We need an AC servo motor with a holding brake and an absolute encoder, for feed axes on CNC machines. The customers are machine shops that run the machines themselves and pay for every repair, so their own fitter must be able to change the encoder or the brake without touching the windings. Plan on 4,000 a year. It's a mid-priced product: it shouldn't feel cheap, but nobody will pay for exotic parts.

It runs on the 200 V class amplifier already in the cabinet: 1.5 kW at 3000 rpm, so 4.77 N m continuous, and 28 N m for a second. The machine takes a 130 mm square flange with a 110 h7 spigot 3 mm high and four 9 mm holes on a 145 mm circle, with M8 socket screws put in from behind. The coupling needs a 1:10 taper, 16 mm at the large end and 28 mm long, starting 18 mm in front of the mounting face, with a 5 mm key and a threaded tip M10 x 1.25, 12 mm long with its run-out. It loads the shaft with 390 N sideways at the taper's small end and 490 N along the axis. There's 240 mm of room behind the mounting face and 125 mm above the shaft's axis, caps included. Keep it under 12.5 kg, since one person fits it. With the power cut it has to hold 8 N m; the cabinet gives the brake 24 V and up to 1 A. Position must survive a night switched off (the amplifier has a battery), with no play between shaft and sensor. Coolant and chips get everywhere, so IP65. The existing cables have MIL-DTL-5015 shell 22 plugs, eight contacts for power and nineteen for signals.

We're a motor builder with our own winding and machining. Our needle winder wants 6 mm clear between finished coils, and we have nobody to insert windings by hand.

**Design reasoning**

## What the brief fixes

1.5 kW at 3000 rpm is 1500 / 314 = 4.77 N m. The peak is almost six times that, so peak torque sizes the iron and magnets, and continuous torque sizes the cooling. Flange, shaft end and plugs are given. Length is the tight dimension: motor, brake and encoder share 240 mm.

With bearings centred 13.5 and 145.5 mm behind the mounting face, 390 N acting 46 mm in front of it puts 390 × 191.5 / 132 = 566 N on the front bearing and 176 N on the rear.

## Fitting three machines into 240 mm

| Choice | Taken | Alternative | Why it loses |
|---|---|---|---|
| Motor type | permanent magnets, 70 mm core | induction | at about 25 kPa peak shear instead of 44 kPa, the core grows by 54 mm: 267 mm in all |
| Winding | one coil round each tooth, 13 mm past the core at each end | distributed | about 30 mm at each end: 247 mm, and inserted by hand |
| Brake | round the rear bearing's boss | in line with the bearing | adds about 16 mm and uses most of the spare length |
| Encoder | unit with its own bearings | disc on the motor shaft | shaft and case grow 0.15 mm apart over an 80 °C rise, half of the 0.3 mm gap at the disc; the fitter would also have to align it |

The result ends 213 mm behind the mounting face.

## 28 N m from a 77 mm bore

The rotor is 75.9 mm over its band, so the running gap is 0.55 mm. Peak shear is 28 / (2 × π/4 × 0.0759² × 0.07) = 44 kPa, high but reasonable for neodymium. Twelve slots and eight poles would cog every 15°; two magnet rows staggered by 7.5° cancel the main part of this.

Each coil has 30 turns of 1.2 mm wire. Two in series and two such branches in parallel make a phase, at about 0.6 N m per ampere. Rated current is therefore 8 A, and the induced voltage at 3000 rpm is 0.6 × 314 / √3 = 109 V between lines, well inside the 200 V supply. Copper loss is about 3 × 8² × 0.13 Ω = 25 W. The brake's coil adds 19 W, and iron, magnets and seal add more. The case has about 0.1 m² of surface and the flange conducts too, so there is no fan to clog; the temperature at rated load must still be worked out, since the shrink fit counts on 110 °C.

In a closed core, finished coils stand only about 1.5 mm apart and the slot mouth is 3 mm. The yoke is therefore lanced behind every slot, at eleven of them down to a 0.6 mm web and at the twelfth right through. The core opens into a flat chain with 6.8 mm between coils, is wound, and is closed and welded along one seam.

Each 26 g magnet pulls outward with 0.0264 × 0.0345 × 314² = 90 N. Glue holds it, and glass tape backs the glue.

## Holding the core without a key

The frame is shrunk over the core. At 170 °C its bore opens 0.42 mm, which clears the tightest fit of 0.29 mm. At 110 °C the loosest fit keeps 0.02 mm. With a 4 mm wall that is 0.75 MPa, and at a friction of 0.1 it holds about 120 N m against the 28 N m peak.

## Shaft and bearings

The weakest loaded section is the taper at the keyway's large end. A 12.1 mm circle fits in what remains there: 28 N m gives 80 MPa in torsion and the side load 54 MPa in bending, about 150 MPa combined. C45 yields only at about 305 MPa, but fatigue at the keyway's notch isn't shown and must be worked out before the steel is settled.

The front bearing, a 6006, locates the rotor. A rearward push passes from circlip to bearing to a retainer on three M5 screws; a forward push ends in the bracket. The rear 6204 slides against a wave washer, since case and shaft grow apart.

## A brake that closes when power fails

Six springs of 73 N press a lined disc between two plates: 440 N × 0.35 × 2 × 0.041 m = 12.6 N m. It still holds 8 N m at a friction of 0.23. The magnet should pull about 600 N when hot, an estimate to be tested. Stronger springs would eat into that reserve. The coil takes 19 W, 0.8 A at 24 V.

## Position without play

A cross coupling is sprung 0.08 mm over the tongues of shaft and encoder, so it takes up misalignment without lash. The optical disc is centred, and the board set to it, inside the encoder unit; the fitter swaps the whole unit. The amplifier's battery is to keep the turn count, but the board's turn counter and line driver aren't in the model yet and must be chosen.

## Pieces and processes

At 4,000 a year die-casting tools and an own extrusion are worthwhile. Castings carry draft and up to about 1.2 mm of stock on their machined faces.

| Piece | Material | Process |
|---|---|---|
| Front bracket, rear housing, encoder housing, pedestal, encoder base | aluminium A380 | die-cast, seats and joint faces machined |
| Frame | aluminium 6063-T6 | extruded, sawn, bored |
| Laminations, 140 | electrical steel M400-50A | stamped |
| Insulators, winding guard | PBT-GF30 V0 | moulded |
| Shaft | steel C45 | turned, hardened at the seal, ground |
| Rotor cores | sintered steel | pressed, bored |
| Brake body | mild steel S235 | turned, milled |
| Armature, brake plate | mild steel S235 | laser-cut, ground |
| Brake hub / disc | C45 / stainless 304 | hobbed / laser-cut and broached |
| Coupling cross | PPS-GF40 | turned, slots milled |
| Gaskets | NBR | die-cut; the pedestal's moulded |

Bearings, shaft seal, magnets, brake coil, optical disc, lamp, sensor, receptacles and fasteners are bought.

## Cables and sealing

Phase and brake leads leave through one rubber-lined window into a hollow pedestal under the power receptacle. Loops let the receptacle lift 40 mm for soldering. The brake has its own plug there, and the encoder harness plugs into its board.

O-rings seal both frame joints, flat gaskets the pedestal, encoder housing and receptacles, and a lip seal the shaft. The seal's 29.9 mm land runs at 4.7 m/s.

## Assembly and repair

1. Wind, close and impregnate the stator; shrink the frame over it.
2. Build and balance the rotor, add its bearings and fix it in the front bracket.
3. Fit the wound frame, then the rear housing with its finished brake, and tighten four long M5 bolts.
4. Fit earth lead, pedestal and power receptacle; then coupling, encoder and encoder housing.

For a new encoder: four M4 screws, one plug, three M3 screws, then store the zero again. For the brake: take the encoder off, lift the pedestal, part the brake's plug, take out the four long bolts and draw off the rear housing. The M3 and M4 screws go back with fresh sealant, to keep coolant out.

## Check against the brief

- **4.77 N m at 3000 rpm, 28 N m peak:** to be tested; the voltage fits the supply, and the amplifier must give about 50 A for the peak, which the buyer has yet to confirm.
- **Flange, M8 access, shaft end, plugs:** met; the frame clears the M8 heads by 1 mm.
- **Shaft loads:** 150 MPa is within C45's yield; fatigue is open. With both loads applied at 3000 rpm without pause, the front bearing lasts only about 8,000 h; a feed axis seldom runs so, but the buyer must give its duty for a life sum.
- **240 mm behind, 125 mm above:** met, 213 and 112 mm with caps.
- **12.5 kg:** 11 kg by estimate, to be weighed.
- **Hold 8 N m:** met with the specified lining, 12.6 N m. The held shaft can still rock by about 0.45°.
- **24 V, 1 A:** current met at 0.8 A; release when hot to be tested.
- **Position kept, no play:** open until the board has its turn counter; the coupling has no lash; retention and life of its grip to be tested.
- **IP65:** to be tested.
- **Encoder and brake changed without touching the windings:** met.
- **6 mm for the needle, no hand insertion:** met, 6.8 mm.
- **4,000 a year:** the processes suit it.
- **Mid price:** not costed; parts, tools and labour must be summed.

The shrink fit is the main weak spot. At its tightest, the cold frame carries about 70,000 × 0.29 / 122 = 166 MPa on average and more in its thin flats, past the 170 MPa guaranteed for the alloy's yield. Tighter bands on sheets and bore, or a stronger alloy, must mend that before release. Heat cycles followed by a torque test must show that the core stays fast.

design.py (build123d, millimetres) builds the pieces and their assembly, and ends with product, the parts list, where each made piece names the folder of its shop programs. Its other words: bodies: what moves as one, the first standing still; joins: how the copies of a body hold; joints: a tree, each at 0 in the pose drawn; after: joints that move first; stops: copies that meet at the end of a range; springs: their two ends; cables: drawn only; order: each copy with the way it comes from, and how far; show: about six seconds of the product at work; stands: false if it is held, hung or bolted down; mounted: what a wall, door or bench holds; part_of: the larger machine; in_place: wound, tied or threaded where it sits; carries: the load of its use; yearly: how many are made in a year; spec: the ratings, loads, sizes and flows of such a product; drives: what moves each axis; tools: tool points with their payload; tolerances: datums, sizes and fits that matter, by piece. Part 1 of 3:

FILE: design.py
"""AC servo motor, 130 flange, 1.5 kW at 3000 rpm, with holding brake, absolute encoder and taper shaft."""
import math
from functools import cache

from build123d import *


# Pieces on the motor's axis have z along it toward the rear and y upward; a name that ends in _AT is a distance behind the mounting face.
AXIS_HEIGHT = 65
STOCK = 0.8  # on the die castings' machined faces
DRAFT, CORE_DRAFT, PIN_DRAFT = 1.5, 2, 3
LEAD_IN = 0.5
PILOT_PLAY = 0.04  # off the diameter of the registers
SEAT_PLAY = 0.02  # H7, round outer rings that slide or are bonded
KEY_PRESS = 0.02  # keyways are P9
DOWEL_PLAY, DOWEL_LEAD = 0.1, 0.3  # a dowel is pressed into a reamed hole of one piece and slips into a drilled one of the other
CLEAR = {3: 3.4, 4: 4.5, 5: 5.5}  # clearance holes
PITCH = {3: 0.5, 4: 0.7, 5: 0.8, 10: 1.25}
FAR = 100  # a radius outside the motor

FLANGE, FLANGE_T, FLANGE_CORNERS = 130, 12, 165
SPIGOT_D, SPIGOT_H, RECESS_D, RECESS_H = 109.98, 3, 92, 1
MOUNT_CIRCLE, MOUNT_HOLE = 145, 9
BOLT, BOLT_CIRCLE = 5, 135
BOLT_L, BOLT_THREAD_L = 160, 22  # from the rear housing into the flange
BOLT_ANGLES, SPARE_ANGLES = (30, 120, 210, 300), (60, 240)
LUG_ANGLES = (30, 60, 120, 150, 210, 240, 300, 330)  # the frame's holes
FRAME_BOLT_HOLE = 6  # those that the bolts pass stay as extruded, so they need more room than a drilled hole
FRAME_DOWEL, FRAME_DOWEL_ANGLE, DOWEL_HOLE_L = (6, 14), 150, 8  # ISO 2338, half in a bracket and half in the frame

# Frame
FRAME_AT, FRAME_L = 15, 113
LUG, RELIEF_R, LUG_R = 43, 10, 2  # the reliefs clear an M8 socket head by 1, and its ISO 7089 washer lies flat on the flange
FLANK_FLAT, FLANK_FALL = 28, 1
TOP_GROOVES, TOP_GROOVE_W = (24.5, 30.5, 36.5), 3
SIDE_GROOVES, SIDE_GROOVE_W = (21, 26.5), 2.5
GROOVE_DEPTH = 1.8
FRONT_REGISTER_D, REGISTER_L = 121, 5.5
O_RING_CORD, O_RING_DEPTH, O_RING_GROOVE, O_RING_LAND = 1.5, 1.2, 2.1, 1.5
WINDOW_AT, WINDOW_W, WINDOW_L, WINDOW_R = 115.5, 24, 12, 4.1  # for the leads
EARTH_AT, EARTH_SCREW, EARTH_ANGLE = 80, 4, 115
LABEL_AT, LABEL_L, LABEL_W, LABEL_T = 72, 60, 32, 0.25

# Front bracket, seal and locating bearing
SEAL_BORE, SEAL_D, SEAL_W = 30, 47, 7
SEAL_AT = RECESS_H - SPIGOT_H
SEAL_LAND_D, SEAL_LAND_AT, SEAL_LAND_L = SEAL_BORE - 0.1, -4, 6  # within the h11 of DIN 3760 and under the bearing's bore, so that the bearing passes without scoring it
FRONT_SCREW, FRONT_SCREW_L, FRONT_SCREW_CIRCLE, FRONT_SCREW_ANGLES = 5, 25, 70, (90, 210, 330)
FRONT_SINK_D, FRONT_SINK_AT = 15.5, 3.5
FRONT_WASHER = (15, 5.3, 1)  # ISO 7093, bedded in sealant
FRONT_BEARING, FRONT_BEARING_AT = (30, 55, 13), 7  # 6006
WEB_BORE, FRONT_FLOOR_AT, FRONT_HUB_D, FRONT_ROOM_D = 43, 3, 63, 114
RIB_T, RIB_H, SINK_BOSS_D, SINK_BOSS_H, SCREW_BOSS_D = 3.5, 10, 22, 6.5, 11
FLANGE_CORES = [((61, 18), (57.5, 27), 4), ((52.5, 36), (49.2, 40), 4), ((49.2, 40), (47.7, 41), 3), ((59.5, 42.5), (60.5, 46.5), 4)]  # slots cored in each lug: ends, width
LUG_CORE_D = 3.8
RETAINER_D, RETAINER_BORE, RETAINER_T = 78, 49, 6
RETAINER_AT = FRONT_BEARING_AT + FRONT_BEARING[2]
RETAINER_NIP = 0.2  # the outer ring stands proud of the hub even when it is 0.12 under its width

# Stator: 12 slots, 30 turns a tooth, 0.6 N m an ampere with warm magnets
STACK_AT, SHEETS, SHEET_T = 33.5, 140, 0.5
SOLE_T, SOLE_TO, SOLE_PLAY = 2.5, 58.3, 0.2  # the liners run on past the stack beside the insulators' soles, for creepage
WOUND_AT, WOUND_L = STACK_AT - SOLE_T, SHEETS * SHEET_T + 2 * SOLE_T
STATOR_D, STATOR_BORE, SHRINK = 122, 77, 0.22  # the frame goes on at 170 C; at 110 C the loosest fit still holds 120 N m and 2 kN
STATOR_BAND = [-0.04, 0.07]  # on the sheets' outside, since the shrink fit alone holds them
# The yoke is lanced behind each slot, so the stack is a chain of twelve teeth: it is opened out flat for winding, closed again and laser-welded along its one seam.
LANCE, HINGE_HOLE, HINGE_WEB, SEAM_SLOT, WELD_GROOVE_D = 0.02, 1.2, 0.6, 6, 2.5  # the groove also clocks the stack in the shrinking jig
SLOTS, TOOTH_W, TOOTH_ROOT, SHOE_BACK, SHOE_EDGE, SLOT_MOUTH, SLOT_R = 12, 11, 54, 40.5, 40, 3, 0.5
PEG_CIRCLE, PEG_HOLE, PEG_D, PEG_L = 113, 2.5, 2.3, 3
LINER_T, LINER_R, LINER_PLAY = 0.25, 0.3, 0.05
SEPARATOR_T, SEPARATOR_FROM, SEPARATOR_OVER = 0.5, 39.5, 6  # it parts the two phases of a slot, and runs on between their end turns
WIRE, ENAMELLED, WIRE_PITCH, WINDING_TO, END_TURN_R, END_TURN_RISE, TAIL_L = 1.2, 1.26, 1.3, 53.25, 3.5, 0.18, 13.1
NOSE_H, NOSE_WALL, CHEEK_T, CHEEK_H, INNER_CHEEK_W, OUTER_CHEEK_W = 3, 1.2, 1.2, 10.5, 18, 26
# Each turn: the layer in which it runs forward, the layer in which it comes back, and its place counted inward from the slot's floor.
TURNS = [
    *[(0, 0, k) for k in range(8)], (0, 1, 8),
    *[(1, 1, k) for k in range(7, 1, -1)], (1, 2, 1),
    *[(2, 2, k) for k in range(2, 7)], (2, 3, 7),
    *[(3, 3, k) for k in range(6, 1, -1)], (3, 4, 1),
    (4, 4, 2), (4, 4, 3),
]
# The coils' tails are soldered into a board of heavy copper that lies on the rear cheeks; a moulded guard shuts it off from the brake.
LINK_BOARD_AT, LINK_BOARD_D, LINK_BOARD_BORE, LINK_BOARD_T = WOUND_AT + WOUND_L + CHEEK_H, 112, 64, 1.6
TAIL_HOLE, PHASE_HOLE, PHASE_PADS = 1.5, 2.1, [(5, 36), (-1, 36), (-7, 36)]
GUARD_WALL, GUARD_ROOM, GUARD_PLAY, GUARD_PEG, GUARD_PEG_PLACE = 1.2, 2.4, 0.15, 2.5, (0, -50)
GUARD_MOUTH, GUARD_NOTCH = (-8.5, 5.5), (6, 53.5)  # the phase leads leave between two x; the brake's leads pass a notch: width, floor

# Rotor: 8 poles in two staggered rows
POLES, STAGGER = 8, 7.5
CORE_D, CORE_BORE, CORE_L, CORE_PRESS = 66, 36, WOUND_L / 2, 0.06
CORE_RIB_W, CORE_RIB_H = 2, 1
CORE_KEY, CORE_KEY_FLOOR, CORE_KEYWAY_TO, CORE_KEY_PLAY = (10, 8, 70), 13, 21.3, 0.1  # DIN 6885; the key fills the cores' keyway, for balance
MAGNET_T, MAGNET_EDGE, GLUE_LINE, BAND_T = 4.7, 1.8, 0.05, 0.25
RING_D, RING_T, RING_HOLE, RING_HOLE_CIRCLE, RING_HOLE_COUNT = 62, 4, 6, 49, 16
RING_BORE = CORE_BORE - 0.01  # H7; tighter than the cores, since stainless steel grows more than the shaft

# Shaft: taper 1:10 from 16 with key DIN 6885 5 x 5, tip M10 x 1.25
SHAFT_OUT, TIP_D, TIP_L, TIP_RELIEF_D, TIP_RELIEF_W = 58, 10, 12, 8.2, 2.5
TAPER_D, TAPER_L, TAPER, NECK_R = 16, 28, 1 / 10, 21
TAPER_AT = TIP_L + TAPER_L - SHAFT_OUT
KEY, KEY_AT, KEY_FLOOR = (5, 5, 20), TAPER_AT - TAPER_L / 2, 4.3
BEARING_PRESS = 0.01  # k5
COLLAR_D, COLLAR_L, STEP_D, TAIL_D = 40, 5, 34, 16
RELIEF_W, RELIEF_DEPTH, CENTRE_D = 2, 0.3, 3
FRONT_CLIP = dict(groove=28.6, slot=1.6, t=1.5, lug=5, b=3.5)  # DIN 471 30
HUB_CLIP = dict(groove=23.9, slot=1.3, t=1.2, lug=4.4, b=3)  # DIN 471 25

# Rear housing and floating bearing
REAR_AT, REAR_L, REAR_EDGE_R, SEAM = FRAME_AT + FRAME_L, 32, 1.5, 0.5
RIM_L, RIM_STEP = 2.5, 0.4  # a narrow rim runs round the housing at the seam
REAR_WALL, REAR_ROOM_D, REAR_BOSS_D, REAR_HOLE = 6, 116, 56, 39
LUG_POCKET, LUG_POCKET_L = [(62, 16, 1.5), (62, 40, 2), (48.5, 40, 1.5)], 28  # cored in each lug
DOWEL_LUG_POCKET, DOWEL_LUG_CORE = [(-62.5, 13.5, 2), (-54.5, 28.5, 2), (-62.5, 28.5, 2)], ((-51.8, 38), 4.6)  # on either side of the dowel
REAR_BEARING, REAR_BEARING_AT = (20, 47, 14), 138.5  # 6204
REAR_WAVE = (46.6, 39.2, 0.6, 2.2)  # outside, inside, sheet, working height

# Brake: 440 N of springs on two faces at a radius of 41 hold 12.6 N m, with 0.45 degrees of lash; the coil opens it with 600 N, hot and at 21.6 V
BRAKE_D, BRAKE_L, BRAKE_BORE, BRAKE_GAP, BRAKE_PLAY = 110, 17, 58, 0.25, 0.15
BRAKE_AT = REAR_AT + REAR_L - REAR_WALL - BRAKE_L
BRAKE_COIL_BORE, BRAKE_COIL_D, BRAKE_POCKET_DEPTH, POTTING = 72, 90, 13, 0.3
BRAKE_CIRCLE, SPRINGS, SPRING_POCKET = 100, 6, 7.5
SPRING_D, SPRING_WIRE, SPRING_COILS, SPRING_FREE = 7, 1.2, 7, 18
SPRING_L = BRAKE_POCKET_DEPTH + BRAKE_GAP
SPACER_ANGLES, SPACER_D, SPACER_BORE, SPACER_PLAY = (30, 150, 270), 8, 4.2, 0.1
SHIM = (8, 4.06, 0.5)  # DIN 988, picked from 0.1 to 1 so that the gap comes to between 0.2 and 0.3
BRAKE_SCREW, BRAKE_THREAD_L, BRAKE_FIX_CIRCLE = 4, 9, 64
BRAKE_FIX_ANGLES = (30, 150, 260)  # uneven, so that the brake fits only with its leads at the window
LEAD_SLOT_W, LEAD_SLOT_DEPTH, LEAD_NOTCH_AT, BRAKE_LEAD_Z, BRAKE_LEAD_X = 7, 9, 51, 6, 1.2
PLATE_D, ARMATURE_T, PLATE_T, DISC_T, LINING_T, DISC_D, LINING_BORE = 112, 4.8, 3.8, 1.5, 1.25, 90, 74
ARMATURE_AT = BRAKE_AT - BRAKE_GAP - ARMATURE_T
DISC_AT = ARMATURE_AT - LINING_T - DISC_T
PLATE_AT = DISC_AT - LINING_T - PLATE_T
SPACER_L = BRAKE_AT - PLATE_AT - PLATE_T - SHIM[2]
SPLINE_M, SPLINE_Z, SPLINE_L, SPLINE_LASH, SPLINE_LEAD, PRESSURE_ANGLE = 2, 26, 10, 0.15, 2.5, 20
HUB_AT, HUB_L, HUB_D, HUB_BORE, HUB_PLAY = 113, 22, 40, 25, 0.02
HUB_KEY, HUB_KEY_FLOOR, HUB_KEYWAY_TO = (8, 7, 18), 8.5, 15.8

# Encoder
ENCODER_AT = REAR_AT + REAR_L
PILOT_D, PILOT_H, BASE_PLAY = 78, 3, 0.1  # the coupling takes up what the pilot leaves off centre
BASE_DOWEL, BASE_DOWEL_PLACE = (3, 10), (0, -43)  # ISO 2338; first the dowel enters, then the pilot, then the coupling
BASE_D, BASE_T, BASE_WEB_Z, BASE_WALL, BASE_BOSS_D, BASE_BOSS_H, BASE_LIP_BORE = 94.4, 5, 7, 3, 26, 23, 17  # its flange pilots the housing
BASE_SCREW, BASE_SCREW_CIRCLE, BASE_SCREW_ANGLES = 3, 85, (90, 210, 330)
POST_D, POST_H, POST_CIRCLE, POST_ANGLES, POST_THREAD_L = 7, 28, 65, (30, 150, 260), 8  # uneven, so that the board fits only with its array over the lamp
SMALL_BEARING, SMALL_BEARING_Z = (8, 19, 6), 8.5  # 698
SMALL_WAVE = (18.6, 15.3, 0.25, 1)
SMALL_SPACER = (14, 8.05, SMALL_WAVE[3])  # DIN 988, between the inner rings: a push on the spindle ends on the lip of the base, and the disc stays off the mask
SMALL_BEARING_2_Z = SMALL_BEARING_Z + SMALL_BEARING[2] + SMALL_WAVE[3]
BASE_LIP_Z = SMALL_BEARING_2_Z + SMALL_BEARING[2]
CROSS_AT, CROSS_D, CROSS_BORE, CROSS_L, CROSS_FLOAT = 158, 16, 8.5, 8, 0.4
CROSS_SLOT_DEPTH, CROSS_SLOT_R = 5.5, 0.5  # the slots run past each other and leave springy webs, so the cross slides lightly and spares the spindle's bearings
TONGUE_W, TONGUE_H, TONGUE_GRIP = 5, 3, 0.08  # the cross is sprung over both tongues and loses under 0.01 of this at 110 C, so the encoder has no lash
SHAFT_END_AT = CROSS_AT - CROSS_FLOAT + TONGUE_H
SPINDLE_HEAD_D, SPINDLE_SHOULDER_D, SPINDLE_L, SPINDLE_PLAY, SPINDLE_THREAD_L = 15, 10.5, 17.2, 0.01, 7
SPINDLE_HEAD_L = ENCODER_AT + SMALL_BEARING_Z - (CROSS_AT + CROSS_L + CROSS_FLOAT)
CODE_D, CODE_BORE, CODE_T, CODE_Z, TRACK_R = 54, 14, 1, 25, 22.5
CODE_HUB_D, CODE_HUB_T, CODE_HUB_L = 22, 1.5, 7
CODE_HUB_NIP, CENTRING = 0.3, 0.2  # the hub clamps the inner rings before it reaches the spindle's end; disc and board have room to be centred
LAMP_D, LAMP_L, LAMP_Z, LAMP_BOSS_D, LAMP_SLOT_W, LAMP_SLOT_Z, LAMP_LEGS, LAMP_LEG_DROP, LAMP_LEG_L = 4.7, 6, 16.5, 9.5, 4, 12.5, 2.54, 2.5, 7
BOARD_D, BOARD_BORE, BOARD_T, BOARD_HOLE, LAMP_PAD_R = 74, 18, 1.6, BASE_SCREW + 2 * CENTRING, 33.5
SENSOR_W, SENSOR_T, MASK_W, MASK_T = 5, 1.2, 6, 0.5
SOCKET_R, SOCKET, PLUG, PLUG_WAYS, PLUG_PITCH = 17, (13.2, 4.1, 4.3), (10.4, 5.6, 2.8), 8, 1.25  # JST GH

# Encoder housing
COVER_D, COVER_L, COVER_EDGE_R, COVER_DRAFT = 101, 37, 2.5, 1
COVER_WALL, DOME_D, DOME_L = 3, 77, 48
EAR_CIRCLE, EAR_D, EAR_T, EAR_SCREW = 108, 11, 6, 4
SEAT_W, SEAT_L, SEAT_TOP, SEAT_UNDER, NECK_Z = 42.4, 53, 55.5, 50, 28
SEAT_HOLE, SEAT_RECESS_DEPTH, SEAT_THREAD_L = 26, 3, 6.2
SEAT_RIB_X, SEAT_RIB_Y, SEAT_RIB_Z = 13.3, 46, 12  # two ribs keep the front threads blind

# Receptacles: MIL-DTL-5015 shell 22, flange 41.3, screws 31.8 apart, coupling thread 1 3/8-18
POWER_AT, SIGNAL_AT = 103, 192.5
SHELL_FLANGE, SHELL_FLANGE_T, SHELL_FLANGE_R, SHELL_SCREWS, SHELL_SCREW = 41.3, 2.5, 3.5, 31.8, 3
BARREL_D, BARREL_H = 34.9, 21.8
BARREL_BORE, INSERT_Z, SHELL_BACK_D, SHELL_BACK_L, INSERT_D, INSERT_BACK, SHELL_HOLE = 31, 8, 32, 3, 24, 5.5, 33
PIN_TO, CUP_TO, POWER_PIN, SIGNAL_PIN, POWER_PIN_R, SIGNAL_PIN_R = 19, 9.5, 2.4, 1.6, 9.2, 4.9
GASKET_T, GASKET_GAP = 1, 0.8  # free and squeezed
FOOT_STOCK, GASKET_PLAY = GASKET_GAP + STOCK / 2, 0.2  # lands under the screws of pedestal and encoder housing stop the squeeze
CAP_RIM_D, CAP_D, CAP_H, CAP_T = 40.5, 37, 15, 1.3
CAP_GRIP = 0.3  # the skirt is stretched over the thread, less toward its mouth, and pulls off with 25 N

# Pedestal, about the power receptacle: z upward, y toward the rear
PEDESTAL_H, PEDESTAL_R, PEDESTAL_BOW = 22, 2.5, 2
PEDESTAL_ROWS = [(0, 21.3, 30.5, 22), (12, 21, 29.5, 21.4), (PEDESTAL_H, 20.7, 27, 20.9)]  # height, half width, front, rear
PEDESTAL_WALL, PEDESTAL_ROOF, PEDESTAL_BOSS_D = 3, 3.5, 9.2
LAND_D = 5.6  # bare on the frame, which earths the pedestal
GROMMET_T, GROMMET_L, EARTH_OPENING = 1, 5, (18, 19, 3)  # the gasket lines the window and leaves the earth lug free
BRAKE_SOCKET, BRAKE_PLUG, BRAKE_PLUG_IN, BRAKE_PLUG_PITCH = (12, 7, 5), (8, 5.4, 3.4), 5, 2  # length, width, height
JAW_AT, JAW_T, JAW_L, JAW_GRIP = 102, 2, 8, 0.2  # two jaws on the gasket hold the brake's socket

SPRING_WASHERS = {3: (3.1, 6.2, 0.8), 4: (4.1, 7.6, 0.9), 5: (5.1, 8.8, 1.6)}  # DIN 127 B; M5 DIN 7980
SOCKET_HEADS = {3: (5.5, 3, 2.5), 4: (7, 4, 3), 5: (8.5, 5, 4)}  # ISO 4762: head, height, key
PAN_HEADS = {3: (5.6, 2.4), 4: (8, 3.1)}  # ISO 7045
SUNK_HEAD = (8.96, 2.48, 2.5)  # ISO 10642 M4
PLAIN_WASHER = (7, 3.2, 0.5)  # ISO 7089 M3
LUG_T, LUG_W, LUG_REACH, LUG_TUBE = 1.6, 8, 14, 4.2

UP = (Align.CENTER, Align.CENTER, Align.MIN)
DOWN = (Align.CENTER, Align.CENTER, Align.MAX)


def slope(degrees):
    return math.tan(math.radians(degrees))


def polar(r, degrees):
    return r * math.cos(math.radians(degrees)), r * math.sin(math.radians(degrees))


def on_circle(d, angles):
    return [polar(d / 2, a) for a in angles]


def turned(point, degrees):
    c, s = polar(1, degrees)
    return (point[0] * c - point[1] * s, point[0] * s + point[1] * c, *point[2:])


def outline(points, plane=Plane.XY):
    """A sketch through the corners (x, y) or (x, y, radius)."""
    with BuildSketch(plane) as sketch:
        with BuildLine():
            Polyline(*[p[:2] for p in points], close=True)
        make_face()
        for x, y, radius in (p for p in points if len(p) == 3):
            fillet(sketch.vertices().sort_by_distance((x, y, 0))[0], radius)
    return sketch.sketch


def section(points):
    """Half a section (r, z), to revolve about z."""
    return outline(points, Plane.XZ)


def within(profile):
    """All between a profile and the axis."""
    return section([(0, profile[0][1]), *profile, (0, profile[-1][1])])


def seat(d, mouth, floor, lead=LEAD_IN):
    """The profile of a bore with its lead-in."""
    return [(d / 2 + lead, mouth), (d / 2, mouth + math.copysign(lead, floor - mouth)), (d / 2, floor)]


def cored(d, mouth, floor, corner=1):
    """The profile of a cast hole."""
    return [(d / 2, mouth), (d / 2 - abs(floor - mouth) * slope(CORE_DRAFT), floor, corner)]


def register(d, face, way):
    """The profile of a bracket's register from its joint face on, with the O-ring's groove."""
    r, root = (d - PILOT_PLAY) / 2, d / 2 - O_RING_DEPTH
    steps = [(r, 0), (r, O_RING_LAND), (root, O_RING_LAND), (root, O_RING_LAND + O_RING_GROOVE), (r, O_RING_LAND + O_RING_GROOVE),
             (r, REGISTER_L - 2 * LEAD_IN), (r - LEAD_IN, REGISTER_L)]
    return [(x, face + way * z) for x, z in steps]


def tap_drill_depth(d, thread):
    return thread + 3 * PITCH[d]


def blind_thread(d, length):
    """A tapped hole down from z = 0, with its drill's run-out and point."""
    core, depth = (d - PITCH[d]) / 2, tap_drill_depth(d, length)
    with BuildPart() as hole:
        revolve(section([(0, 0), (d / 2, 0), (d / 2, -length), (core, -length), (core, -depth), (0, -depth - core * slope(20))]), Axis.Z)
    return hole.part


def blind_hole(d, depth):
    """A drilled hole down from z = 0, with its lead-in and the drill's point."""
    with BuildPart() as hole:
        revolve(section([(0, 0), *seat(d, 0, -depth, DOWEL_LEAD), (0, -depth - d / 2 * slope(20))]), Axis.Z)
    return hole.part


def body_outline(z=0.0, inset=0.0):
    """The outline that frame and brackets share: flat sides and relieved corners."""
    half, lug = FLANGE / 2 - inset, LUG - inset
    quarter = [(half, FLANK_FLAT), (half - FLANK_FALL, lug, LUG_R), (lug, lug, RELIEF_R + inset), (lug, half, LUG_R)]
    upper = quarter + [(-x, *rest) for x, *rest in quarter[::-1]]
    return outline(upper + [(x, -y, *rest) for x, y, *rest in upper[::-1]], Plane.XY.offset(z))


def in_each_lug(points):
    """Points of one lug, repeated in all eight."""
    mirrored = [(x, -y, *rest) for x, y, *rest in points[::-1]]
    return [[turned(p, a) for p in side] for a in range(0, 360, 90) for side in (points, mirrored)]


# ---------------------------------------------------------------- housings

FRONT_FACE = [(SEAL_D / 2, SEAL_AT), (RECESS_D / 2 - RECESS_H, SEAL_AT), (RECESS_D / 2, -SPIGOT_H), (SPIGOT_D / 2 - LEAD_IN, -SPIGOT_H),
              (SPIGOT_D / 2, LEAD_IN - SPIGOT_H), (SPIGOT_D / 2, 0)]
SEAL_SEAT = seat(SEAL_D, SEAL_AT, SEAL_AT + SEAL_W)
FRONT_HUB_END = RETAINER_AT - RETAINER_NIP
FRONT_SEAT = seat(FRONT_BEARING[1], FRONT_HUB_END, FRONT_BEARING_AT)
FRONT_REGISTER = register(FRONT_REGISTER_D, FRAME_AT, 1)
MOUNT_HOLES = on_circle(MOUNT_CIRCLE, range(45, 360, 90))
FLANGE_TAPS = on_circle(BOLT_CIRCLE, BOLT_ANGLES + SPARE_ANGLES)
FRONT_SCREWS = on_circle(FRONT_SCREW_CIRCLE, FRONT_SCREW_ANGLES)
DOWEL_PLACE, DOWEL_DEPTH = polar(BOLT_CIRCLE / 2, FRAME_DOWEL_ANGLE), FRAME_DOWEL[1] / 2


@cache
def front_casting():
    nose, rim, hub = -SPIGOT_H - STOCK, FRAME_AT + REGISTER_L + STOCK, FRONT_HUB_END + STOCK
    lean = (rim - FRONT_FLOOR_AT) * slope(CORE_DRAFT)
    with BuildPart() as casting:
        with BuildSketch(Plane.XY.offset(-STOCK)):
            Rectangle(FLANGE, FLANGE)
            Circle(FLANGE_CORNERS / 2, mode=Mode.INTERSECT)
        extrude(amount=FLANGE_T + STOCK, taper=DRAFT)
        loft([body_outline(FLANGE_T, LEAD_IN), body_outline(FRAME_AT + STOCK, LEAD_IN + (FRAME_AT + STOCK - FLANGE_T) * slope(DRAFT))], ruled=True)  # pad for the frame
        revolve(within([(SPIGOT_D / 2 + STOCK / 2, nose), (SPIGOT_D / 2 + STOCK, -STOCK, STOCK), (SPIGOT_D / 2 + 3, -STOCK), (SPIGOT_D / 2, FRAME_AT), (FRONT_REGISTER_D / 2 + STOCK, FRAME_AT),
                        (FRONT_REGISTER_D / 2 + STOCK / 2, rim)]), Axis.Z)
        revolve(section([(0, rim), (0, hub), (FRONT_HUB_D / 2, hub), (FRONT_HUB_D / 2 + lean, FRONT_FLOOR_AT, 2),
                         (FRONT_ROOM_D / 2 - lean, FRONT_FLOOR_AT, 2), (FRONT_ROOM_D / 2, rim)]), Axis.Z, mode=Mode.SUBTRACT)
        with BuildSketch(Plane.XY.offset(FRONT_FLOOR_AT - 1)):  # ribs
            with PolarLocations((FRONT_HUB_D + FRONT_ROOM_D) / 4, 6, 30):
                Rectangle((FRONT_ROOM_D - FRONT_HUB_D) / 2 + 3, RIB_T)
        extrude(amount=RIB_H + 1, taper=CORE_DRAFT)
        for d, top in ((SINK_BOSS_D, FRONT_FLOOR_AT + SINK_BOSS_H), (SCREW_BOSS_D, hub)):
            with Locations(*[(x, y, 0) for x, y in FRONT_SCREWS]):
                Cone(d / 2 + top * slope(CORE_DRAFT), d / 2, top, align=UP)
        revolve(within(cored(RECESS_D - 2 * RECESS_H, nose, SEAL_AT - STOCK, 0.3)), Axis.Z, mode=Mode.SUBTRACT)
        revolve(within(cored(SEAL_D - STOCK, nose, SEAL_AT + SEAL_W - STOCK)), Axis.Z, mode=Mode.SUBTRACT)
        revolve(within(cored(FRONT_BEARING[1] - STOCK, hub, FRONT_BEARING_AT + STOCK)), Axis.Z, mode=Mode.SUBTRACT)
        with Locations(*[(x, y, nose) for x, y in FRONT_SCREWS]):
            Cone((FRONT_SINK_D - STOCK) / 2, FRONT_SINK_D / 2 - STOCK, FRONT_SINK_AT - STOCK - nose, align=UP, mode=Mode.SUBTRACT)
        with Locations(*[(x, y, FLANGE_T) for x, y in MOUNT_HOLES]):
            Cone(MOUNT_HOLE / 2 - 1, (MOUNT_HOLE - STOCK) / 2, FLANGE_T - 1, align=DOWN, mode=Mode.SUBTRACT)
        with BuildSketch(Plane.XY.offset(FRAME_AT + STOCK)):  # the thick rim is cored from the joint face
            for *ends, width in FLANGE_CORES:
                for start, end in in_each_lug(ends):
                    SlotArc(Edge.make_line(start, end), width)
            with Locations(*on_circle(BOLT_CIRCLE, LUG_ANGLES)):
                Circle(LUG_CORE_D / 2)
        extrude(amount=FRONT_FLOOR_AT - FRAME_AT - STOCK, taper=PIN_DRAFT, mode=Mode.SUBTRACT)
        with BuildSketch(Plane.XY.offset(hub)):
            with Locations(*FRONT_SCREWS):
                Circle(FRONT_SCREW / 2)
        extrude(amount=FRONT_SINK_AT + 1 - hub, taper=PIN_DRAFT, mode=Mode.SUBTRACT)
    return casting.part


def make_front_bracket():
    rim = FRAME_AT + REGISTER_L
    with BuildPart() as bracket:
        add(front_casting())
        revolve(section([(0, -FAR), (0, SEAL_AT), *FRONT_FACE[1:], (FAR, 0), (FAR, -FAR)]), Axis.Z, mode=Mode.SUBTRACT)
        revolve(section([(FAR, FRAME_AT), *FRONT_REGISTER, (FRONT_ROOM_D / 2 - 2, rim), (FRONT_ROOM_D / 2 - 2, FRONT_HUB_END), (0, FRONT_HUB_END),
                         (0, FAR), (FAR, FAR)]), Axis.Z, mode=Mode.SUBTRACT)
        revolve(within([*SEAL_SEAT, (WEB_BORE / 2, SEAL_AT + SEAL_W), (WEB_BORE / 2, FRONT_BEARING_AT), *FRONT_SEAT[::-1]]), Axis.Z, mode=Mode.SUBTRACT)
        with Locations(*MOUNT_HOLES):
            Hole(MOUNT_HOLE / 2)
        with Locations(*FLANGE_TAPS):
            Hole(BOLT / 2)
        with Locations(*[(x, y, FRONT_SINK_AT) for x, y in FRONT_SCREWS]):
            Hole(CLEAR[FRONT_SCREW] / 2)
            Cylinder(FRONT_SINK_D / 2, FLANGE_T, align=DOWN, mode=Mode.SUBTRACT)
        with Locations((*DOWEL_PLACE, FRAME_AT)):
            add(blind_hole(FRAME_DOWEL[0], DOWEL_HOLE_L), mode=Mode.SUBTRACT)
    return bracket.part


STACK_STOP = STACK_AT - FRAME_AT
FRAME_BORE = [*seat(FRONT_REGISTER_D, 0, STACK_STOP), *seat(STATOR_D, FRAME_L, STACK_STOP)[::-1]]
SHELL_HOLES = [(x * SHELL_SCREWS / 2, y * SHELL_SCREWS / 2) for x, y in ((1, 1), (-1, 1), (-1, -1), (1, -1))]


def frame_section(bore):
    with BuildSketch() as profile:
        add(body_outline())
        with Locations(*[(x * side, FLANGE / 2 * way) for x in TOP_GROOVES for side in (1, -1) for way in (1, -1)]):
            RectangleRounded(TOP_GROOVE_W, 2 * GROOVE_DEPTH, 0.5, mode=Mode.SUBTRACT)
        with Locations(*[(FLANGE / 2 * way, y * side) for y in SIDE_GROOVES for side in (1, -1) for way in (1, -1)]):
            RectangleRounded(2 * GROOVE_DEPTH, SIDE_GROOVE_W, 0.5, mode=Mode.SUBTRACT)
        with Locations(*on_circle(BOLT_CIRCLE, LUG_ANGLES)):
            Circle(CLEAR[BOLT] / 2, mode=Mode.SUBTRACT)
        with Locations(*on_circle(BOLT_CIRCLE, BOLT_ANGLES)):
            Circle(FRAME_BOLT_HOLE / 2, mode=Mode.SUBTRACT)
        Circle(bore / 2, mode=Mode.SUBTRACT)
    return profile.sketch


def make_frame():
    top = Plane((0, FLANGE / 2, POWER_AT - FRAME_AT), x_dir=(-1, 0, 0), z_dir=(0, 1, 0))
    with BuildPart() as frame:
        extrude(frame_section(FRONT_REGISTER_D - 2 * STOCK), amount=FRAME_L)
        revolve(within(FRAME_BORE), Axis.Z, mode=Mode.SUBTRACT)
        with BuildSketch(top):
            with Locations((0, WINDOW_AT - POWER_AT)):
                RectangleRounded(WINDOW_W, WINDOW_L, WINDOW_R)
            with Locations(*SHELL_HOLES):
                Circle(SHELL_SCREW / 2)
            with Locations((0, EARTH_AT - POWER_AT)):
                Circle(EARTH_SCREW / 2)
        extrude(amount=-10, mode=Mode.SUBTRACT)
        with Locations(Location((*DOWEL_PLACE, 0), (180, 0, 0)), (*DOWEL_PLACE, FRAME_L)):
            add(blind_hole(FRAME_DOWEL[0] + DOWEL_PLAY, DOWEL_HOLE_L), mode=Mode.SUBTRACT)
    return frame.part


REAR_FLOOR = REAR_L - REAR_WALL
REAR_BOSS_END = REAR_BEARING_AT - REAR_AT - LEAD_IN
REAR_SEAT = seat(REAR_BEARING[1] + SEAT_PLAY, REAR_BOSS_END, REAR_BEARING_AT - REAR_AT + REAR_BEARING[2] + REAR_WAVE[3])
REAR_REGISTER = register(STATOR_D, 0, -1)
PILOT_SEAT = seat(PILOT_D, REAR_L, REAR_L - PILOT_H - 0.1, 0.3)
BOLT_HOLES = on_circle(BOLT_CIRCLE, BOLT_ANGLES)
BRAKE_FIXINGS = on_circle(BRAKE_FIX_CIRCLE, BRAKE_FIX_ANGLES)
BASE_SCREWS = on_circle(BASE_SCREW_CIRCLE, BASE_SCREW_ANGLES)
EARS = on_circle(EAR_CIRCLE, range(45, 360, 90))


@cache
def rear_casting():
    rim, boss, floor, back = -REGISTER_L - STOCK, REAR_BOSS_END - STOCK, REAR_FLOOR - STOCK / 2, REAR_L + STOCK / 2
    with BuildPart() as casting:
        loft([body_outline(-STOCK, SEAM + STOCK), body_outline(SEAM), body_outline(RIM_L, (RIM_L - SEAM) * slope(COVER_DRAFT)), body_outline(RIM_L + RIM_STEP, RIM_STEP),
              body_outline(back, RIM_STEP + (back - RIM_L) * slope(COVER_DRAFT))], ruled=True)
        fillet(casting.faces().sort_by(Axis.Z)[-1].edges(), REAR_EDGE_R)
        revolve(within([(STATOR_D / 2 + STOCK / 2, rim), (STATOR_D / 2 + STOCK, -STOCK)]), Axis.Z)
        revolve(section([(0, rim), (REAR_ROOM_D / 2, rim), (REAR_ROOM_D / 2 - (floor - rim) * slope(DRAFT), floor, 0.8),
                         (REAR_BOSS_D / 2 + STOCK, floor, 0.8), (REAR_BOSS_D / 2 + STOCK / 4, boss), (0, boss)]), Axis.Z, mode=Mode.SUBTRACT)
        revolve(within(cored(REAR_BEARING[1] - STOCK, boss, REAR_SEAT[-1][1] - STOCK)), Axis.Z, mode=Mode.SUBTRACT)
        revolve(within(cored(PILOT_D - 2 * STOCK, back, REAR_L - PILOT_H + STOCK / 2, 0.5)), Axis.Z, mode=Mode.SUBTRACT)
        for pocket in in_each_lug(LUG_POCKET):
            if math.dist(pocket[1][:2], DOWEL_PLACE) > 2 * FRAME_DOWEL[0]:
                extrude(outline(pocket, Plane.XY.offset(-STOCK)), amount=LUG_POCKET_L, taper=DRAFT, mode=Mode.SUBTRACT)
        with BuildSketch(Plane.XY.offset(LUG_POCKET_L - STOCK), mode=Mode.PRIVATE) as pocket_floor:  # the lug that holds the dowel
            add(outline(DOWEL_LUG_POCKET))
            offset(amount=-LUG_POCKET_L * slope(DRAFT))
        loft([outline(DOWEL_LUG_POCKET, Plane.XY.offset(-STOCK)), pocket_floor.sketch], ruled=True, mode=Mode.SUBTRACT)
        for place, d, depth in ((DOWEL_PLACE, FRAME_DOWEL[0] - STOCK / 2, LUG_POCKET_L), (*DOWEL_LUG_CORE, REAR_FLOOR - 1)):
            with Locations((*place, -STOCK)):
                Cone(d / 2, d / 2 - depth * slope(DRAFT), depth, align=UP, mode=Mode.SUBTRACT)
    return casting.part


def make_rear_housing():
    inner = REAR_ROOM_D / 2 - 2
    with BuildPart() as housing:
        add(rear_casting())
        revolve(section([(FAR, 0), *REAR_REGISTER, (inner, -REGISTER_L), (inner, REAR_BOSS_END), (0, REAR_BOSS_END), (0, -FAR), (FAR, -FAR)]), Axis.Z, mode=Mode.SUBTRACT)
        revolve(section([((REAR_BOSS_D - BRAKE_PLAY) / 2, 0), (BRAKE_D / 2 + LEAD_IN, 0), (BRAKE_D / 2 + LEAD_IN, REAR_FLOOR),
                         ((REAR_BOSS_D - BRAKE_PLAY) / 2, REAR_FLOOR)]), Axis.Z, mode=Mode.SUBTRACT)  # pilot and seat of the brake
        revolve(within([*REAR_SEAT, (REAR_HOLE / 2, REAR_SEAT[-1][1]), (REAR_HOLE / 2, PILOT_SEAT[-1][1]), *PILOT_SEAT[::-1], (FAR, REAR_L), (FAR, FAR)]),
                Axis.Z, mode=Mode.SUBTRACT)
        with BuildSketch(Plane.XY.offset(REAR_L)):
            for places, d in ((BRAKE_FIXINGS, CLEAR[BRAKE_SCREW]), (BASE_SCREWS, BASE_SCREW), (EARS, EAR_SCREW), (BOLT_HOLES, CLEAR[BOLT]), ([BASE_DOWEL_PLACE], BASE_DOWEL[0])):
                with Locations(*places):
                    Circle(d / 2)
        extrude(amount=-REAR_WALL - 2, mode=Mode.SUBTRACT)
        with Locations(Location((*DOWEL_PLACE, 0), (180, 0, 0))):
            add(blind_hole(FRAME_DOWEL[0], DOWEL_HOLE_L), mode=Mode.SUBTRACT)
    return housing.part


def pedestal_plan(z, half, front, rear, inset=0.0):
    """A section of the pedestal: straight sides and a bowed front."""
    half, front, rear = half - inset, front - inset, rear - inset
    with BuildSketch(Plane.XY.offset(z)) as plan:
        with BuildLine():
            Polyline((half, -front), (half, rear), (-half, rear), (-half, -front))
            ThreePointArc((-half, -front), (0, -front - PEDESTAL_BOW), (half, -front))
        make_face()
        fillet(plan.vertices(), PEDESTAL_R)
    return plan.sketch


@cache
def pedestal_casting():
    (_, *foot), middle, (_, *head) = PEDESTAL_ROWS
    roof = PEDESTAL_H - PEDESTAL_ROOF
    with BuildPart() as room:
        loft([pedestal_plan(-FOOT_STOCK, *foot, PEDESTAL_WALL), pedestal_plan(roof, *head, PEDESTAL_WALL)])
        with Locations(*[(x, y, -FOOT_STOCK) for x, y in SHELL_HOLES]):
            Cone(PEDESTAL_BOSS_D / 2, PEDESTAL_BOSS_D / 2 + (roof + FOOT_STOCK) * slope(COVER_DRAFT), roof + FOOT_STOCK, align=UP, mode=Mode.SUBTRACT)
        with BuildSketch(Plane.XY.offset(roof)):  # the rear bosses fill their corners
            with Locations(*[(x + math.copysign(PEDESTAL_BOSS_D, x) / 2, y + PEDESTAL_BOSS_D / 2) for x, y in SHELL_HOLES[:2]]):
                Rectangle(PEDESTAL_BOSS_D, PEDESTAL_BOSS_D)
        extrude(amount=-PEDESTAL_H, mode=Mode.SUBTRACT)
    with BuildPart() as casting:
        loft([pedestal_plan(-FOOT_STOCK, *foot), pedestal_plan(*middle), pedestal_plan(PEDESTAL_H + STOCK, *head)])
        add(room.part, mode=Mode.SUBTRACT)
        with Locations((0, 0, roof)):
            Cone(SHELL_HOLE / 2 - STOCK / 2, SHELL_HOLE / 2 - STOCK, PEDESTAL_ROOF + STOCK, align=UP, mode=Mode.SUBTRACT)
    return casting.part


def make_pedestal():
    with BuildPart() as pedestal:
        add(pedestal_casting())
        Cylinder(FAR, PEDESTAL_H, align=UP, mode=Mode.INTERSECT)
        Hole(SHELL_HOLE / 2)
        with Locations(*SHELL_HOLES):
            Cylinder(LAND_D / 2, GASKET_GAP, align=DOWN)
            Hole(CLEAR[SHELL_SCREW] / 2)
    return pedestal.part


SEAT_Z = SIGNAL_AT - ENCODER_AT - GASKET_GAP
SEAT_FACE = Plane((0, SEAT_TOP, SEAT_Z), x_dir=(-1, 0, 0), z_dir=(0, 1, 0))


def cover_body(wall):
    """The encoder housing's drum, dome and neck; with a wall, the room in them."""
    lean = slope(DRAFT if wall else COVER_DRAFT)
    drum, dome, neck, edge = COVER_D / 2 - wall, DOME_D / 2 - wall, SEAT_W / 2 - wall, 1.5 if wall else COVER_EDGE_R
    step, end, waist = COVER_L - GASKET_GAP - wall, DOME_L - GASKET_GAP - wall, neck - NECK_Z * lean
    with BuildPart() as body:
        revolve(within([(drum, -FOOT_STOCK), (drum - step * lean, step, edge), (dome, step, 1), (dome - (end - step) * slope(5), end, edge)]), Axis.Z)
        with BuildSketch(Plane.XZ.offset(-BOARD_BORE)):
            with BuildLine():
                Polyline((-waist, NECK_Z), (-neck, -FOOT_STOCK), (neck, -FOOT_STOCK), (waist, NECK_Z))
                ThreePointArc((waist, NECK_Z), (0, NECK_Z + waist - 1.5), (-waist, NECK_Z))
            make_face()
        extrude(amount=BOARD_BORE - SEAT_TOP + 1)
        if wall:  # the underside of the connector's seat, and its two ribs
            extrude(outline([(SEAT_UNDER + LEAD_IN, -FOOT_STOCK), (FAR, -FOOT_STOCK), (FAR, FAR), (SEAT_UNDER + LEAD_IN - FAR * lean, FAR)], Plane.YZ),
                    amount=neck, both=True, mode=Mode.SUBTRACT)
            with BuildSketch(Plane.XY.offset(SEAT_RIB_Z)):
                with Locations((0, SEAT_RIB_Y + SEAT_RIB_X)), GridLocations(4 * SEAT_RIB_X, 0, 2, 1):
                    RectangleRounded(2 * SEAT_RIB_X, 2 * SEAT_RIB_X, 1.5)
            extrude(amount=DOME_L, taper=-COVER_DRAFT, mode=Mode.SUBTRACT)
    return body.part


@cache
def cover_casting():
    end = SEAT_L - GASKET_GAP
    fall = (end + FOOT_STOCK) * slope(COVER_DRAFT)
    with BuildPart() as shelf:
        extrude(outline([(SEAT_W / 2, -FOOT_STOCK), (SEAT_W / 2 - fall, end, SHELL_FLANGE_R), (fall - SEAT_W / 2, end, SHELL_FLANGE_R), (-SEAT_W / 2, -FOOT_STOCK)], Plane.XZ), amount=-FAR)
        extrude(outline([(SEAT_UNDER - fall, -FOOT_STOCK), (SEAT_TOP + STOCK / 4 + fall, -FOOT_STOCK), (SEAT_TOP + STOCK / 4, end), (SEAT_UNDER, end)], Plane.YZ),
                amount=SEAT_W, both=True, mode=Mode.INTERSECT)
    with BuildPart() as casting:
        add(cover_body(0))
        add(shelf.part)
        with BuildSketch(Plane.XY.offset(-FOOT_STOCK)):
            with PolarLocations((EAR_CIRCLE - EAR_D) / 2, 4, 45):
                SlotCenterToCenter(EAR_D, EAR_D)
        extrude(amount=EAR_T + FOOT_STOCK, taper=CORE_DRAFT)
        add(cover_body(COVER_WALL), mode=Mode.SUBTRACT)
    return casting.part


def make_encoder_housing():
    with BuildPart() as housing:
        add(cover_casting())
        with Locations((0, SEAT_TOP, -GASKET_GAP)):
            Box(2 * FAR, 2 * FAR, FAR, align=(Align.CENTER, Align.MAX, Align.MIN), mode=Mode.INTERSECT)  # soles of the ears and connector's seat
        with BuildSketch():  # the gasket's face
            Circle(COVER_D / 2 + GASKET_PLAY)
            Rectangle(SEAT_W + 2 * STOCK, FAR, align=(Align.CENTER, Align.MIN))
        extrude(amount=-FOOT_STOCK, mode=Mode.SUBTRACT)
        with Locations(*[(x, y, EAR_T) for x, y in EARS]):
            Cylinder(CLEAR[EAR_SCREW] / 2, EAR_T + GASKET_GAP, align=DOWN, mode=Mode.SUBTRACT)
        with Locations(SEAT_FACE):
            CounterBoreHole(SEAT_HOLE / 2, SHELL_HOLE / 2, SEAT_RECESS_DEPTH, depth=8)
            with Locations(*SHELL_HOLES):
                add(blind_thread(SHELL_SCREW, SEAT_THREAD_L), mode=Mode.SUBTRACT)
    return housing.part


def make_retainer():
    with BuildPart() as retainer:
        with BuildSketch():
            Circle(RETAINER_D / 2)
            Circle(RETAINER_BORE / 2, mode=Mode.SUBTRACT)
        extrude(amount=RETAINER_T)
        with Locations(*FRONT_SCREWS):
            Hole(FRONT_SCREW / 2)
    return retainer.part


# ---------------------------------------------------------------- stator

HALF_SLOT = 180 / SLOTS
TEETH = [k * 360 / SLOTS for k in range(SLOTS)]
SHEET_R = (STATOR_D + SHRINK) / 2
HINGE_R = SHEET_R - HINGE_WEB - HINGE_HOLE / 2


def slot_corners():
    """A slot about +y, from inside the bore round its floor and back."""
    side = [(SLOT_MOUTH / 2, STATOR_BORE / 2 - 1), (SLOT_MOUTH / 2, SHOE_EDGE),
            turned((-TOOTH_W / 2, SHOE_BACK, SLOT_R), -HALF_SLOT), turned((-TOOTH_W / 2, TOOTH_ROOT, SLOT_R), -HALF_SLOT)]
    return side + [(-x, *rest) for x, *rest in side[::-1]]


def yoke_joints():
    """Behind each slot: its angle from +y, and the radius and size of the hole in which its lance ends. At the seam that hole is the weld's groove."""
    return [(a + HALF_SLOT, *((SHEET_R, WELD_GROOVE_D) if k == SEAM_SLOT else (HINGE_R, HINGE_HOLE))) for k, a in enumerate(TEETH)]


def make_lamination():
    with BuildPart() as lamination:
        with BuildSketch():
            Circle(SHEET_R)
            Circle(STATOR_BORE / 2, mode=Mode.SUBTRACT)
            with PolarLocations(0, SLOTS, HALF_SLOT):
                add(outline(slot_corners()), mode=Mode.SUBTRACT)
            with PolarLocations(PEG_CIRCLE / 2, SLOTS):
                Circle(PEG_HOLE / 2, mode=Mode.SUBTRACT)
            for angle, r, d in yoke_joints():
                with Locations(Rot(0, 0, angle) * Pos(0, r)):
                    Circle(d / 2, mode=Mode.SUBTRACT)
                    Rectangle(LANCE, r - SHOE_BACK, align=(Align.CENTER, Align.MAX), mode=Mode.SUBTRACT)
        extrude(amount=SHEET_T)
    return lamination.part


def liner_corners(inset, radius):
    """Half a slot about +y: from the separator across mouth and shoe, along the tooth, and along the floor to the lance."""
    _, tip, shoe, root = (p[:2] for p in slot_corners()[:4])
    rise, edge = math.atan2(shoe[1] - tip[1], shoe[0] - tip[0]), SEPARATOR_T / 2 + LINER_PLAY
    fall = rise + math.radians(HALF_SLOT)
    return [(edge - inset * math.sin(rise), tip[1] - (tip[0] - edge) * math.tan(rise) + inset * math.cos(rise)),
            turned((-TOOTH_W / 2 - inset, SHOE_BACK + inset * math.tan(math.pi / 4 - fall / 2), radius), -HALF_SLOT),
            turned((-TOOTH_W / 2 - inset, TOOTH_ROOT - inset * slope(45 + HALF_SLOT / 2), radius), -HALF_SLOT),
            (LINER_PLAY / 2, root[1] - inset)]


def make_slot_liner():
    """One on each side of a tooth, so the stack can open. The lips of two close a slot's mouth and hold the separator, which covers their joint on the floor."""
    with BuildPart() as liner:
        extrude(outline(liner_corners(0, LINER_R + LINER_T) + liner_corners(LINER_T, LINER_R)[::-1]), amount=WOUND_L, dir=(0, 0, 1))
    return liner.part


def make_phase_separator():
    """Its x runs along the slot, its y from the mouth to the liners' floor."""
    floor = slot_corners()[3][1] - LINER_T
    with BuildPart() as separator:
        with BuildSketch(), Locations((0, (SEPARATOR_FROM + floor) / 2)):
            RectangleRounded(WOUND_L + 2 * SEPARATOR_OVER, floor - SEPARATOR_FROM, 2)
        extrude(amount=SEPARATOR_T / 2, both=True)
    return separator.part


def make_insulator():
    """Its sole, below z = 0, stands on a tooth's end; the winding runs over its nose, between its cheeks."""
    half, inner, outer = TOOTH_W / 2 + LINER_T, SHOE_BACK + 0.15, WINDING_TO
    corner = END_TURN_R - ENAMELLED / 2
    with BuildPart() as insulator:
        extrude(outline([(half, 0), (half, NOSE_H, corner), (-half, NOSE_H, corner), (-half, 0)], Plane.XZ.offset(CHEEK_T / 2 - inner)), amount=inner - outer - CHEEK_T)
        with BuildSketch():
            with Locations((0, inner - CHEEK_T / 2)):
                RectangleRounded(INNER_CHEEK_W, CHEEK_T, 0.3)
            with Locations((0, outer + CHEEK_T / 2)):
                RectangleRounded(OUTER_CHEEK_W, CHEEK_T, 0.3)
        extrude(amount=CHEEK_H, taper=0.5)
        with BuildSketch():
            with Locations((0, (inner - CHEEK_T + SOLE_TO) / 2)):
                RectangleRounded(TOOTH_W - SOLE_PLAY, SOLE_TO - inner + CHEEK_T, 0.5)
        extrude(amount=-SOLE_T, taper=DRAFT)
        with Locations((0, PEG_CIRCLE / 2, -SOLE_T)):
            Cone(PEG_D / 2 - PEG_L * slope(DRAFT), PEG_D / 2, PEG_L, align=DOWN)
        with BuildSketch(Plane.XY.offset(-SOLE_T)):
            with Locations((0, (inner + outer) / 2)):
                RectangleRounded(2 * (half - 2 * NOSE_WALL), outer - inner - NOSE_WALL, 0.8)
        extrude(amount=SOLE_T + NOSE_H - NOSE_WALL, taper=CORE_DRAFT, mode=Mode.SUBTRACT)
    return insulator.part


def conductor(side, layer, place):
    """Where a wire lies beside the tooth on +y."""
    return side * (TOOTH_W / 2 + LINER_T + WIRE_PITCH * (layer + 0.5)), WINDING_TO - WIRE_PITCH * (place + 0.5)


COIL_START, COIL_FINISH = conductor(1, TURNS[0][0], TURNS[0][2]), conductor(-1, *TURNS[-1][1:])

def make_coil():
    """One wire round a tooth from z = 0 to WOUND_L. It moves on to its next place in the corners of the rear end turn."""
    front, rear, tail = -END_TURN_RISE, WOUND_L + END_TURN_RISE, WOUND_L + TAIL_L
    with BuildPart() as coil:
        with BuildLine():
            last = (*COIL_START, tail)
            for (forward, back, place), following in zip(TURNS, [*TURNS[1:], None]):
                (right, y), (left, _), r = conductor(1, forward, place), conductor(-1, back, place), END_TURN_R + back * WIRE_PITCH
                end = (left, y, rear if following else tail)
                FilletPolyline(last, (right, y, front - r), (left, y, front - r), end, radius=r)
                if following:
                    shift, centre = conductor(1, back, following[2])[1] - y, -left - r
                    rise, fall = ([(side * centre - polar(r, a)[0], y + shift * a / 180, rear + polar(r, a)[1]) for a in range(first, first + 91, 30)]
                                  for side, first in ((-1, 0), (1, 90)))
                    Spline(*rise, tangents=((0, 0, 1), (1, 0, 0)), tangent_scalars=(1, 1))
                    Line(rise[-1], fall[0])
                    Spline(*fall, tangents=((1, 0, 0), (0, 0, -1)), tangent_scalars=(1, 1))
                    last = fall[-1]
        with BuildSketch(Plane((*COIL_START, tail))):
            Circle(ENAMELLED / 2)
        sweep()
    return coil.part


TAILS = [[turned(end, a) for end in (COIL_START, COIL_FINISH)] for a in TEETH]


def make_connection_board():
    with BuildPart() as board:
        with BuildSketch():
            Circle(LINK_BOARD_D / 2)
            Circle(LINK_BOARD_BORE / 2, mode=Mode.SUBTRACT)
            for places, d in ((sum(TAILS, []), TAIL_HOLE), (PHASE_PADS, PHASE_HOLE), ([GUARD_PEG_PLACE], GUARD_PEG + 2 * GUARD_PLAY)):
                with Locations(*places):
                    Circle(d / 2, mode=Mode.SUBTRACT)
        extrude(amount=LINK_BOARD_T)
    return board.part


def guard_mouth():
    """The gap in the guard's rim through which the phase leads leave."""
    with BuildPart() as mouth:
        with BuildSketch(Plane.XY.offset(GUARD_ROOM)), Locations((sum(GUARD_MOUTH) / 2, LINK_BOARD_D / 2)):
            Rectangle(GUARD_MOUTH[1] - GUARD_MOUTH[0], 6 * GUARD_WALL)
        extrude(amount=-GUARD_ROOM - LINK_BOARD_T, taper=-CORE_DRAFT)
    return mouth.part


def make_winding_guard():
    """It stands on the connection board's back, z = 0; its skirt goes round the board's rim and its peg clocks it."""
    inner, skirt, top = LINK_BOARD_BORE / 2, LINK_BOARD_D / 2 + GUARD_PLAY, GUARD_ROOM + GUARD_WALL
    ledge, lean = skirt - 0.7, GUARD_ROOM * slope(CORE_DRAFT)
    with BuildPart() as guard:
        revolve(section([(inner, 0), (inner + top * slope(DRAFT), top, 0.5), (skirt + GUARD_WALL - 2 * lean, top, 0.5), (skirt + GUARD_WALL, -LINK_BOARD_T),
                         (skirt + 0.3, -LINK_BOARD_T), (skirt, 0.5 - LINK_BOARD_T), (skirt, 0), (ledge, 0), (ledge - lean, GUARD_ROOM, 0.4),
                         (inner + GUARD_WALL + lean, GUARD_ROOM, 0.4), (inner + GUARD_WALL, 0)]), Axis.Z)
        with Locations((*GUARD_PEG_PLACE, GUARD_ROOM)):
            Cone(GUARD_PEG / 2 - (GUARD_ROOM + LINK_BOARD_T) * slope(DRAFT), GUARD_PEG / 2, GUARD_ROOM + LINK_BOARD_T, align=DOWN)
        add(guard_mouth(), mode=Mode.SUBTRACT)
        with BuildSketch(Plane.XY.offset(GUARD_ROOM)), Locations((0, GUARD_NOTCH[1] + GUARD_NOTCH[0] / 2)):
            RectangleRounded(GUARD_NOTCH[0], GUARD_NOTCH[0], 1)
        extrude(amount=GUARD_WALL, mode=Mode.SUBTRACT)
    return guard.part


# ---------------------------------------------------------------- rotor

COLLAR_END = WOUND_AT - RING_T
CORE_SEAT_END = WOUND_AT + WOUND_L + RING_T
TAPER_END_D = TAPER_D - TAPER_L * TAPER
NECK_END = (TAPER_D / 2 + NECK_R - math.sqrt(NECK_R**2 - (TAPER_AT - SEAL_LAND_AT) ** 2), SEAL_LAND_AT)
TIP = [(TIP_D / 2 - 1, -SHAFT_OUT), (TIP_D / 2, 1 - SHAFT_OUT), (TIP_D / 2, TIP_L - SHAFT_OUT)]
SHAFT_TAPER = [(TAPER_END_D / 2, TIP_L - SHAFT_OUT), (TAPER_D / 2, TAPER_AT)]
FRONT_JOURNAL_D, CORE_SEAT_D = FRONT_BEARING[0] + BEARING_PRESS, CORE_BORE + CORE_PRESS
HUB_SEAT_D, REAR_JOURNAL_D = HUB_BORE - HUB_PLAY, REAR_BEARING[0] + BEARING_PRESS
REAR_JOURNAL_END = REAR_BEARING_AT + REAR_BEARING[2]
SEAL_LAND_END = SEAL_LAND_AT + SEAL_LAND_L
SHAFT_FRONT = [(SEAL_LAND_D / 2 - 0.7, SEAL_LAND_AT), (SEAL_LAND_D / 2, SEAL_LAND_AT + 1.2), (SEAL_LAND_D / 2, SEAL_LAND_END), (FRONT_JOURNAL_D / 2, SEAL_LAND_END + LEAD_IN),
               (FRONT_JOURNAL_D / 2, RETAINER_AT), (CORE_BORE / 2, RETAINER_AT), (CORE_BORE / 2, COLLAR_END - COLLAR_L),
               (COLLAR_D / 2 - LEAD_IN, COLLAR_END - COLLAR_L), (COLLAR_D / 2, COLLAR_END - COLLAR_L + LEAD_IN), (COLLAR_D / 2, COLLAR_END)]
SHAFT_REAR = [(CORE_SEAT_D / 2, COLLAR_END), (CORE_SEAT_D / 2, CORE_SEAT_END), (STEP_D / 2, HUB_AT), (HUB_SEAT_D / 2, HUB_AT),
              (HUB_SEAT_D / 2, REAR_BEARING_AT - 0.3), (HUB_SEAT_D / 2 - 0.3, REAR_BEARING_AT), (REAR_JOURNAL_D / 2, REAR_BEARING_AT),
              (REAR_JOURNAL_D / 2, REAR_JOURNAL_END), (REAR_JOURNAL_D / 2 - LEAD_IN, REAR_JOURNAL_END + 1), (TAIL_D / 2, REAR_JOURNAL_END + 1),
              (TAIL_D / 2, SHAFT_END_AT - LEAD_IN), (TAIL_D / 2 - LEAD_IN, SHAFT_END_AT)]
# Grooves: diameter, front flank, width
FRONT_GROOVES = [(TIP_RELIEF_D, TIP_L - SHAFT_OUT - TIP_RELIEF_W, TIP_RELIEF_W), (FRONT_CLIP["groove"], FRONT_BEARING_AT - FRONT_CLIP["slot"], FRONT_CLIP["slot"]),
                 (FRONT_BEARING[0] - 2 * RELIEF_DEPTH, RETAINER_AT - RELIEF_W, RELIEF_W)]
REAR_GROOVES = [(CORE_BORE - 2 * RELIEF_DEPTH, COLLAR_END, RELIEF_W / 2), (HUB_BORE - 2 * RELIEF_DEPTH, HUB_AT, RELIEF_W / 2),
                (HUB_CLIP["groove"], HUB_AT + HUB_L, HUB_CLIP["slot"]), (REAR_BEARING[0] - 2 * RELIEF_DEPTH, REAR_BEARING_AT, RELIEF_W)]
# Keyways: key, middle, y of the floor. The hub's lies opposite the cores', so that the hollows over their keys balance each other.
KEYWAYS = [(KEY, KEY_AT, KEY_FLOOR), (HUB_KEY, HUB_AT + HUB_L / 2, -HUB_KEY_FLOOR), (CORE_KEY, WOUND_AT + CORE_L, CORE_KEY_FLOOR)]


def tongue_flanks(plane):
    """What is cut from a round end on z = 0 of the plane to leave a tongue along its y, with a lead-in on each flank."""
    half = (TONGUE_W + TONGUE_GRIP) / 2
    with BuildPart() as flanks:
        for side in (1, -1):
            corners = [(half - LEAD_IN, 0), (half, -LEAD_IN), (half, -TONGUE_H), (CROSS_D, -TONGUE_H), (CROSS_D, 0)]
            extrude(outline([(side * x, z) for x, z in corners], Plane(plane.origin, plane.x_dir, -plane.y_dir)), amount=CROSS_D, both=True)
    return flanks.part


def make_shaft():
    centre = CENTRE_D / 2 / slope(30)
    with BuildPart() as shaft:
        with BuildSketch(Plane.XZ):
            with BuildLine():
                Polyline(NECK_END, *SHAFT_FRONT, *SHAFT_REAR, (CENTRE_D / 2, SHAFT_END_AT), (0, SHAFT_END_AT - centre),
                         (0, centre - SHAFT_OUT), (CENTRE_D / 2, -SHAFT_OUT), *TIP, *SHAFT_TAPER)
                RadiusArc(SHAFT_TAPER[-1], NECK_END, NECK_R)
            make_face()
            for d, at, width in FRONT_GROOVES + REAR_GROOVES:
                with Locations((d / 2, at)):
                    Rectangle(FAR, width, align=Align.MIN, mode=Mode.SUBTRACT)
        revolve(axis=Axis.Z)
        for (width, height, length), at, floor in KEYWAYS:
            with BuildSketch(Plane((0, floor, at), x_dir=(0, 0, 1), z_dir=(0, floor, 0))):
                SlotOverall(length, width - KEY_PRESS)
            extrude(amount=height, mode=Mode.SUBTRACT)
        add(tongue_flanks(Plane.XY.offset(SHAFT_END_AT)), mode=Mode.SUBTRACT)  # the tongue that drives the encoder
    return shaft.part
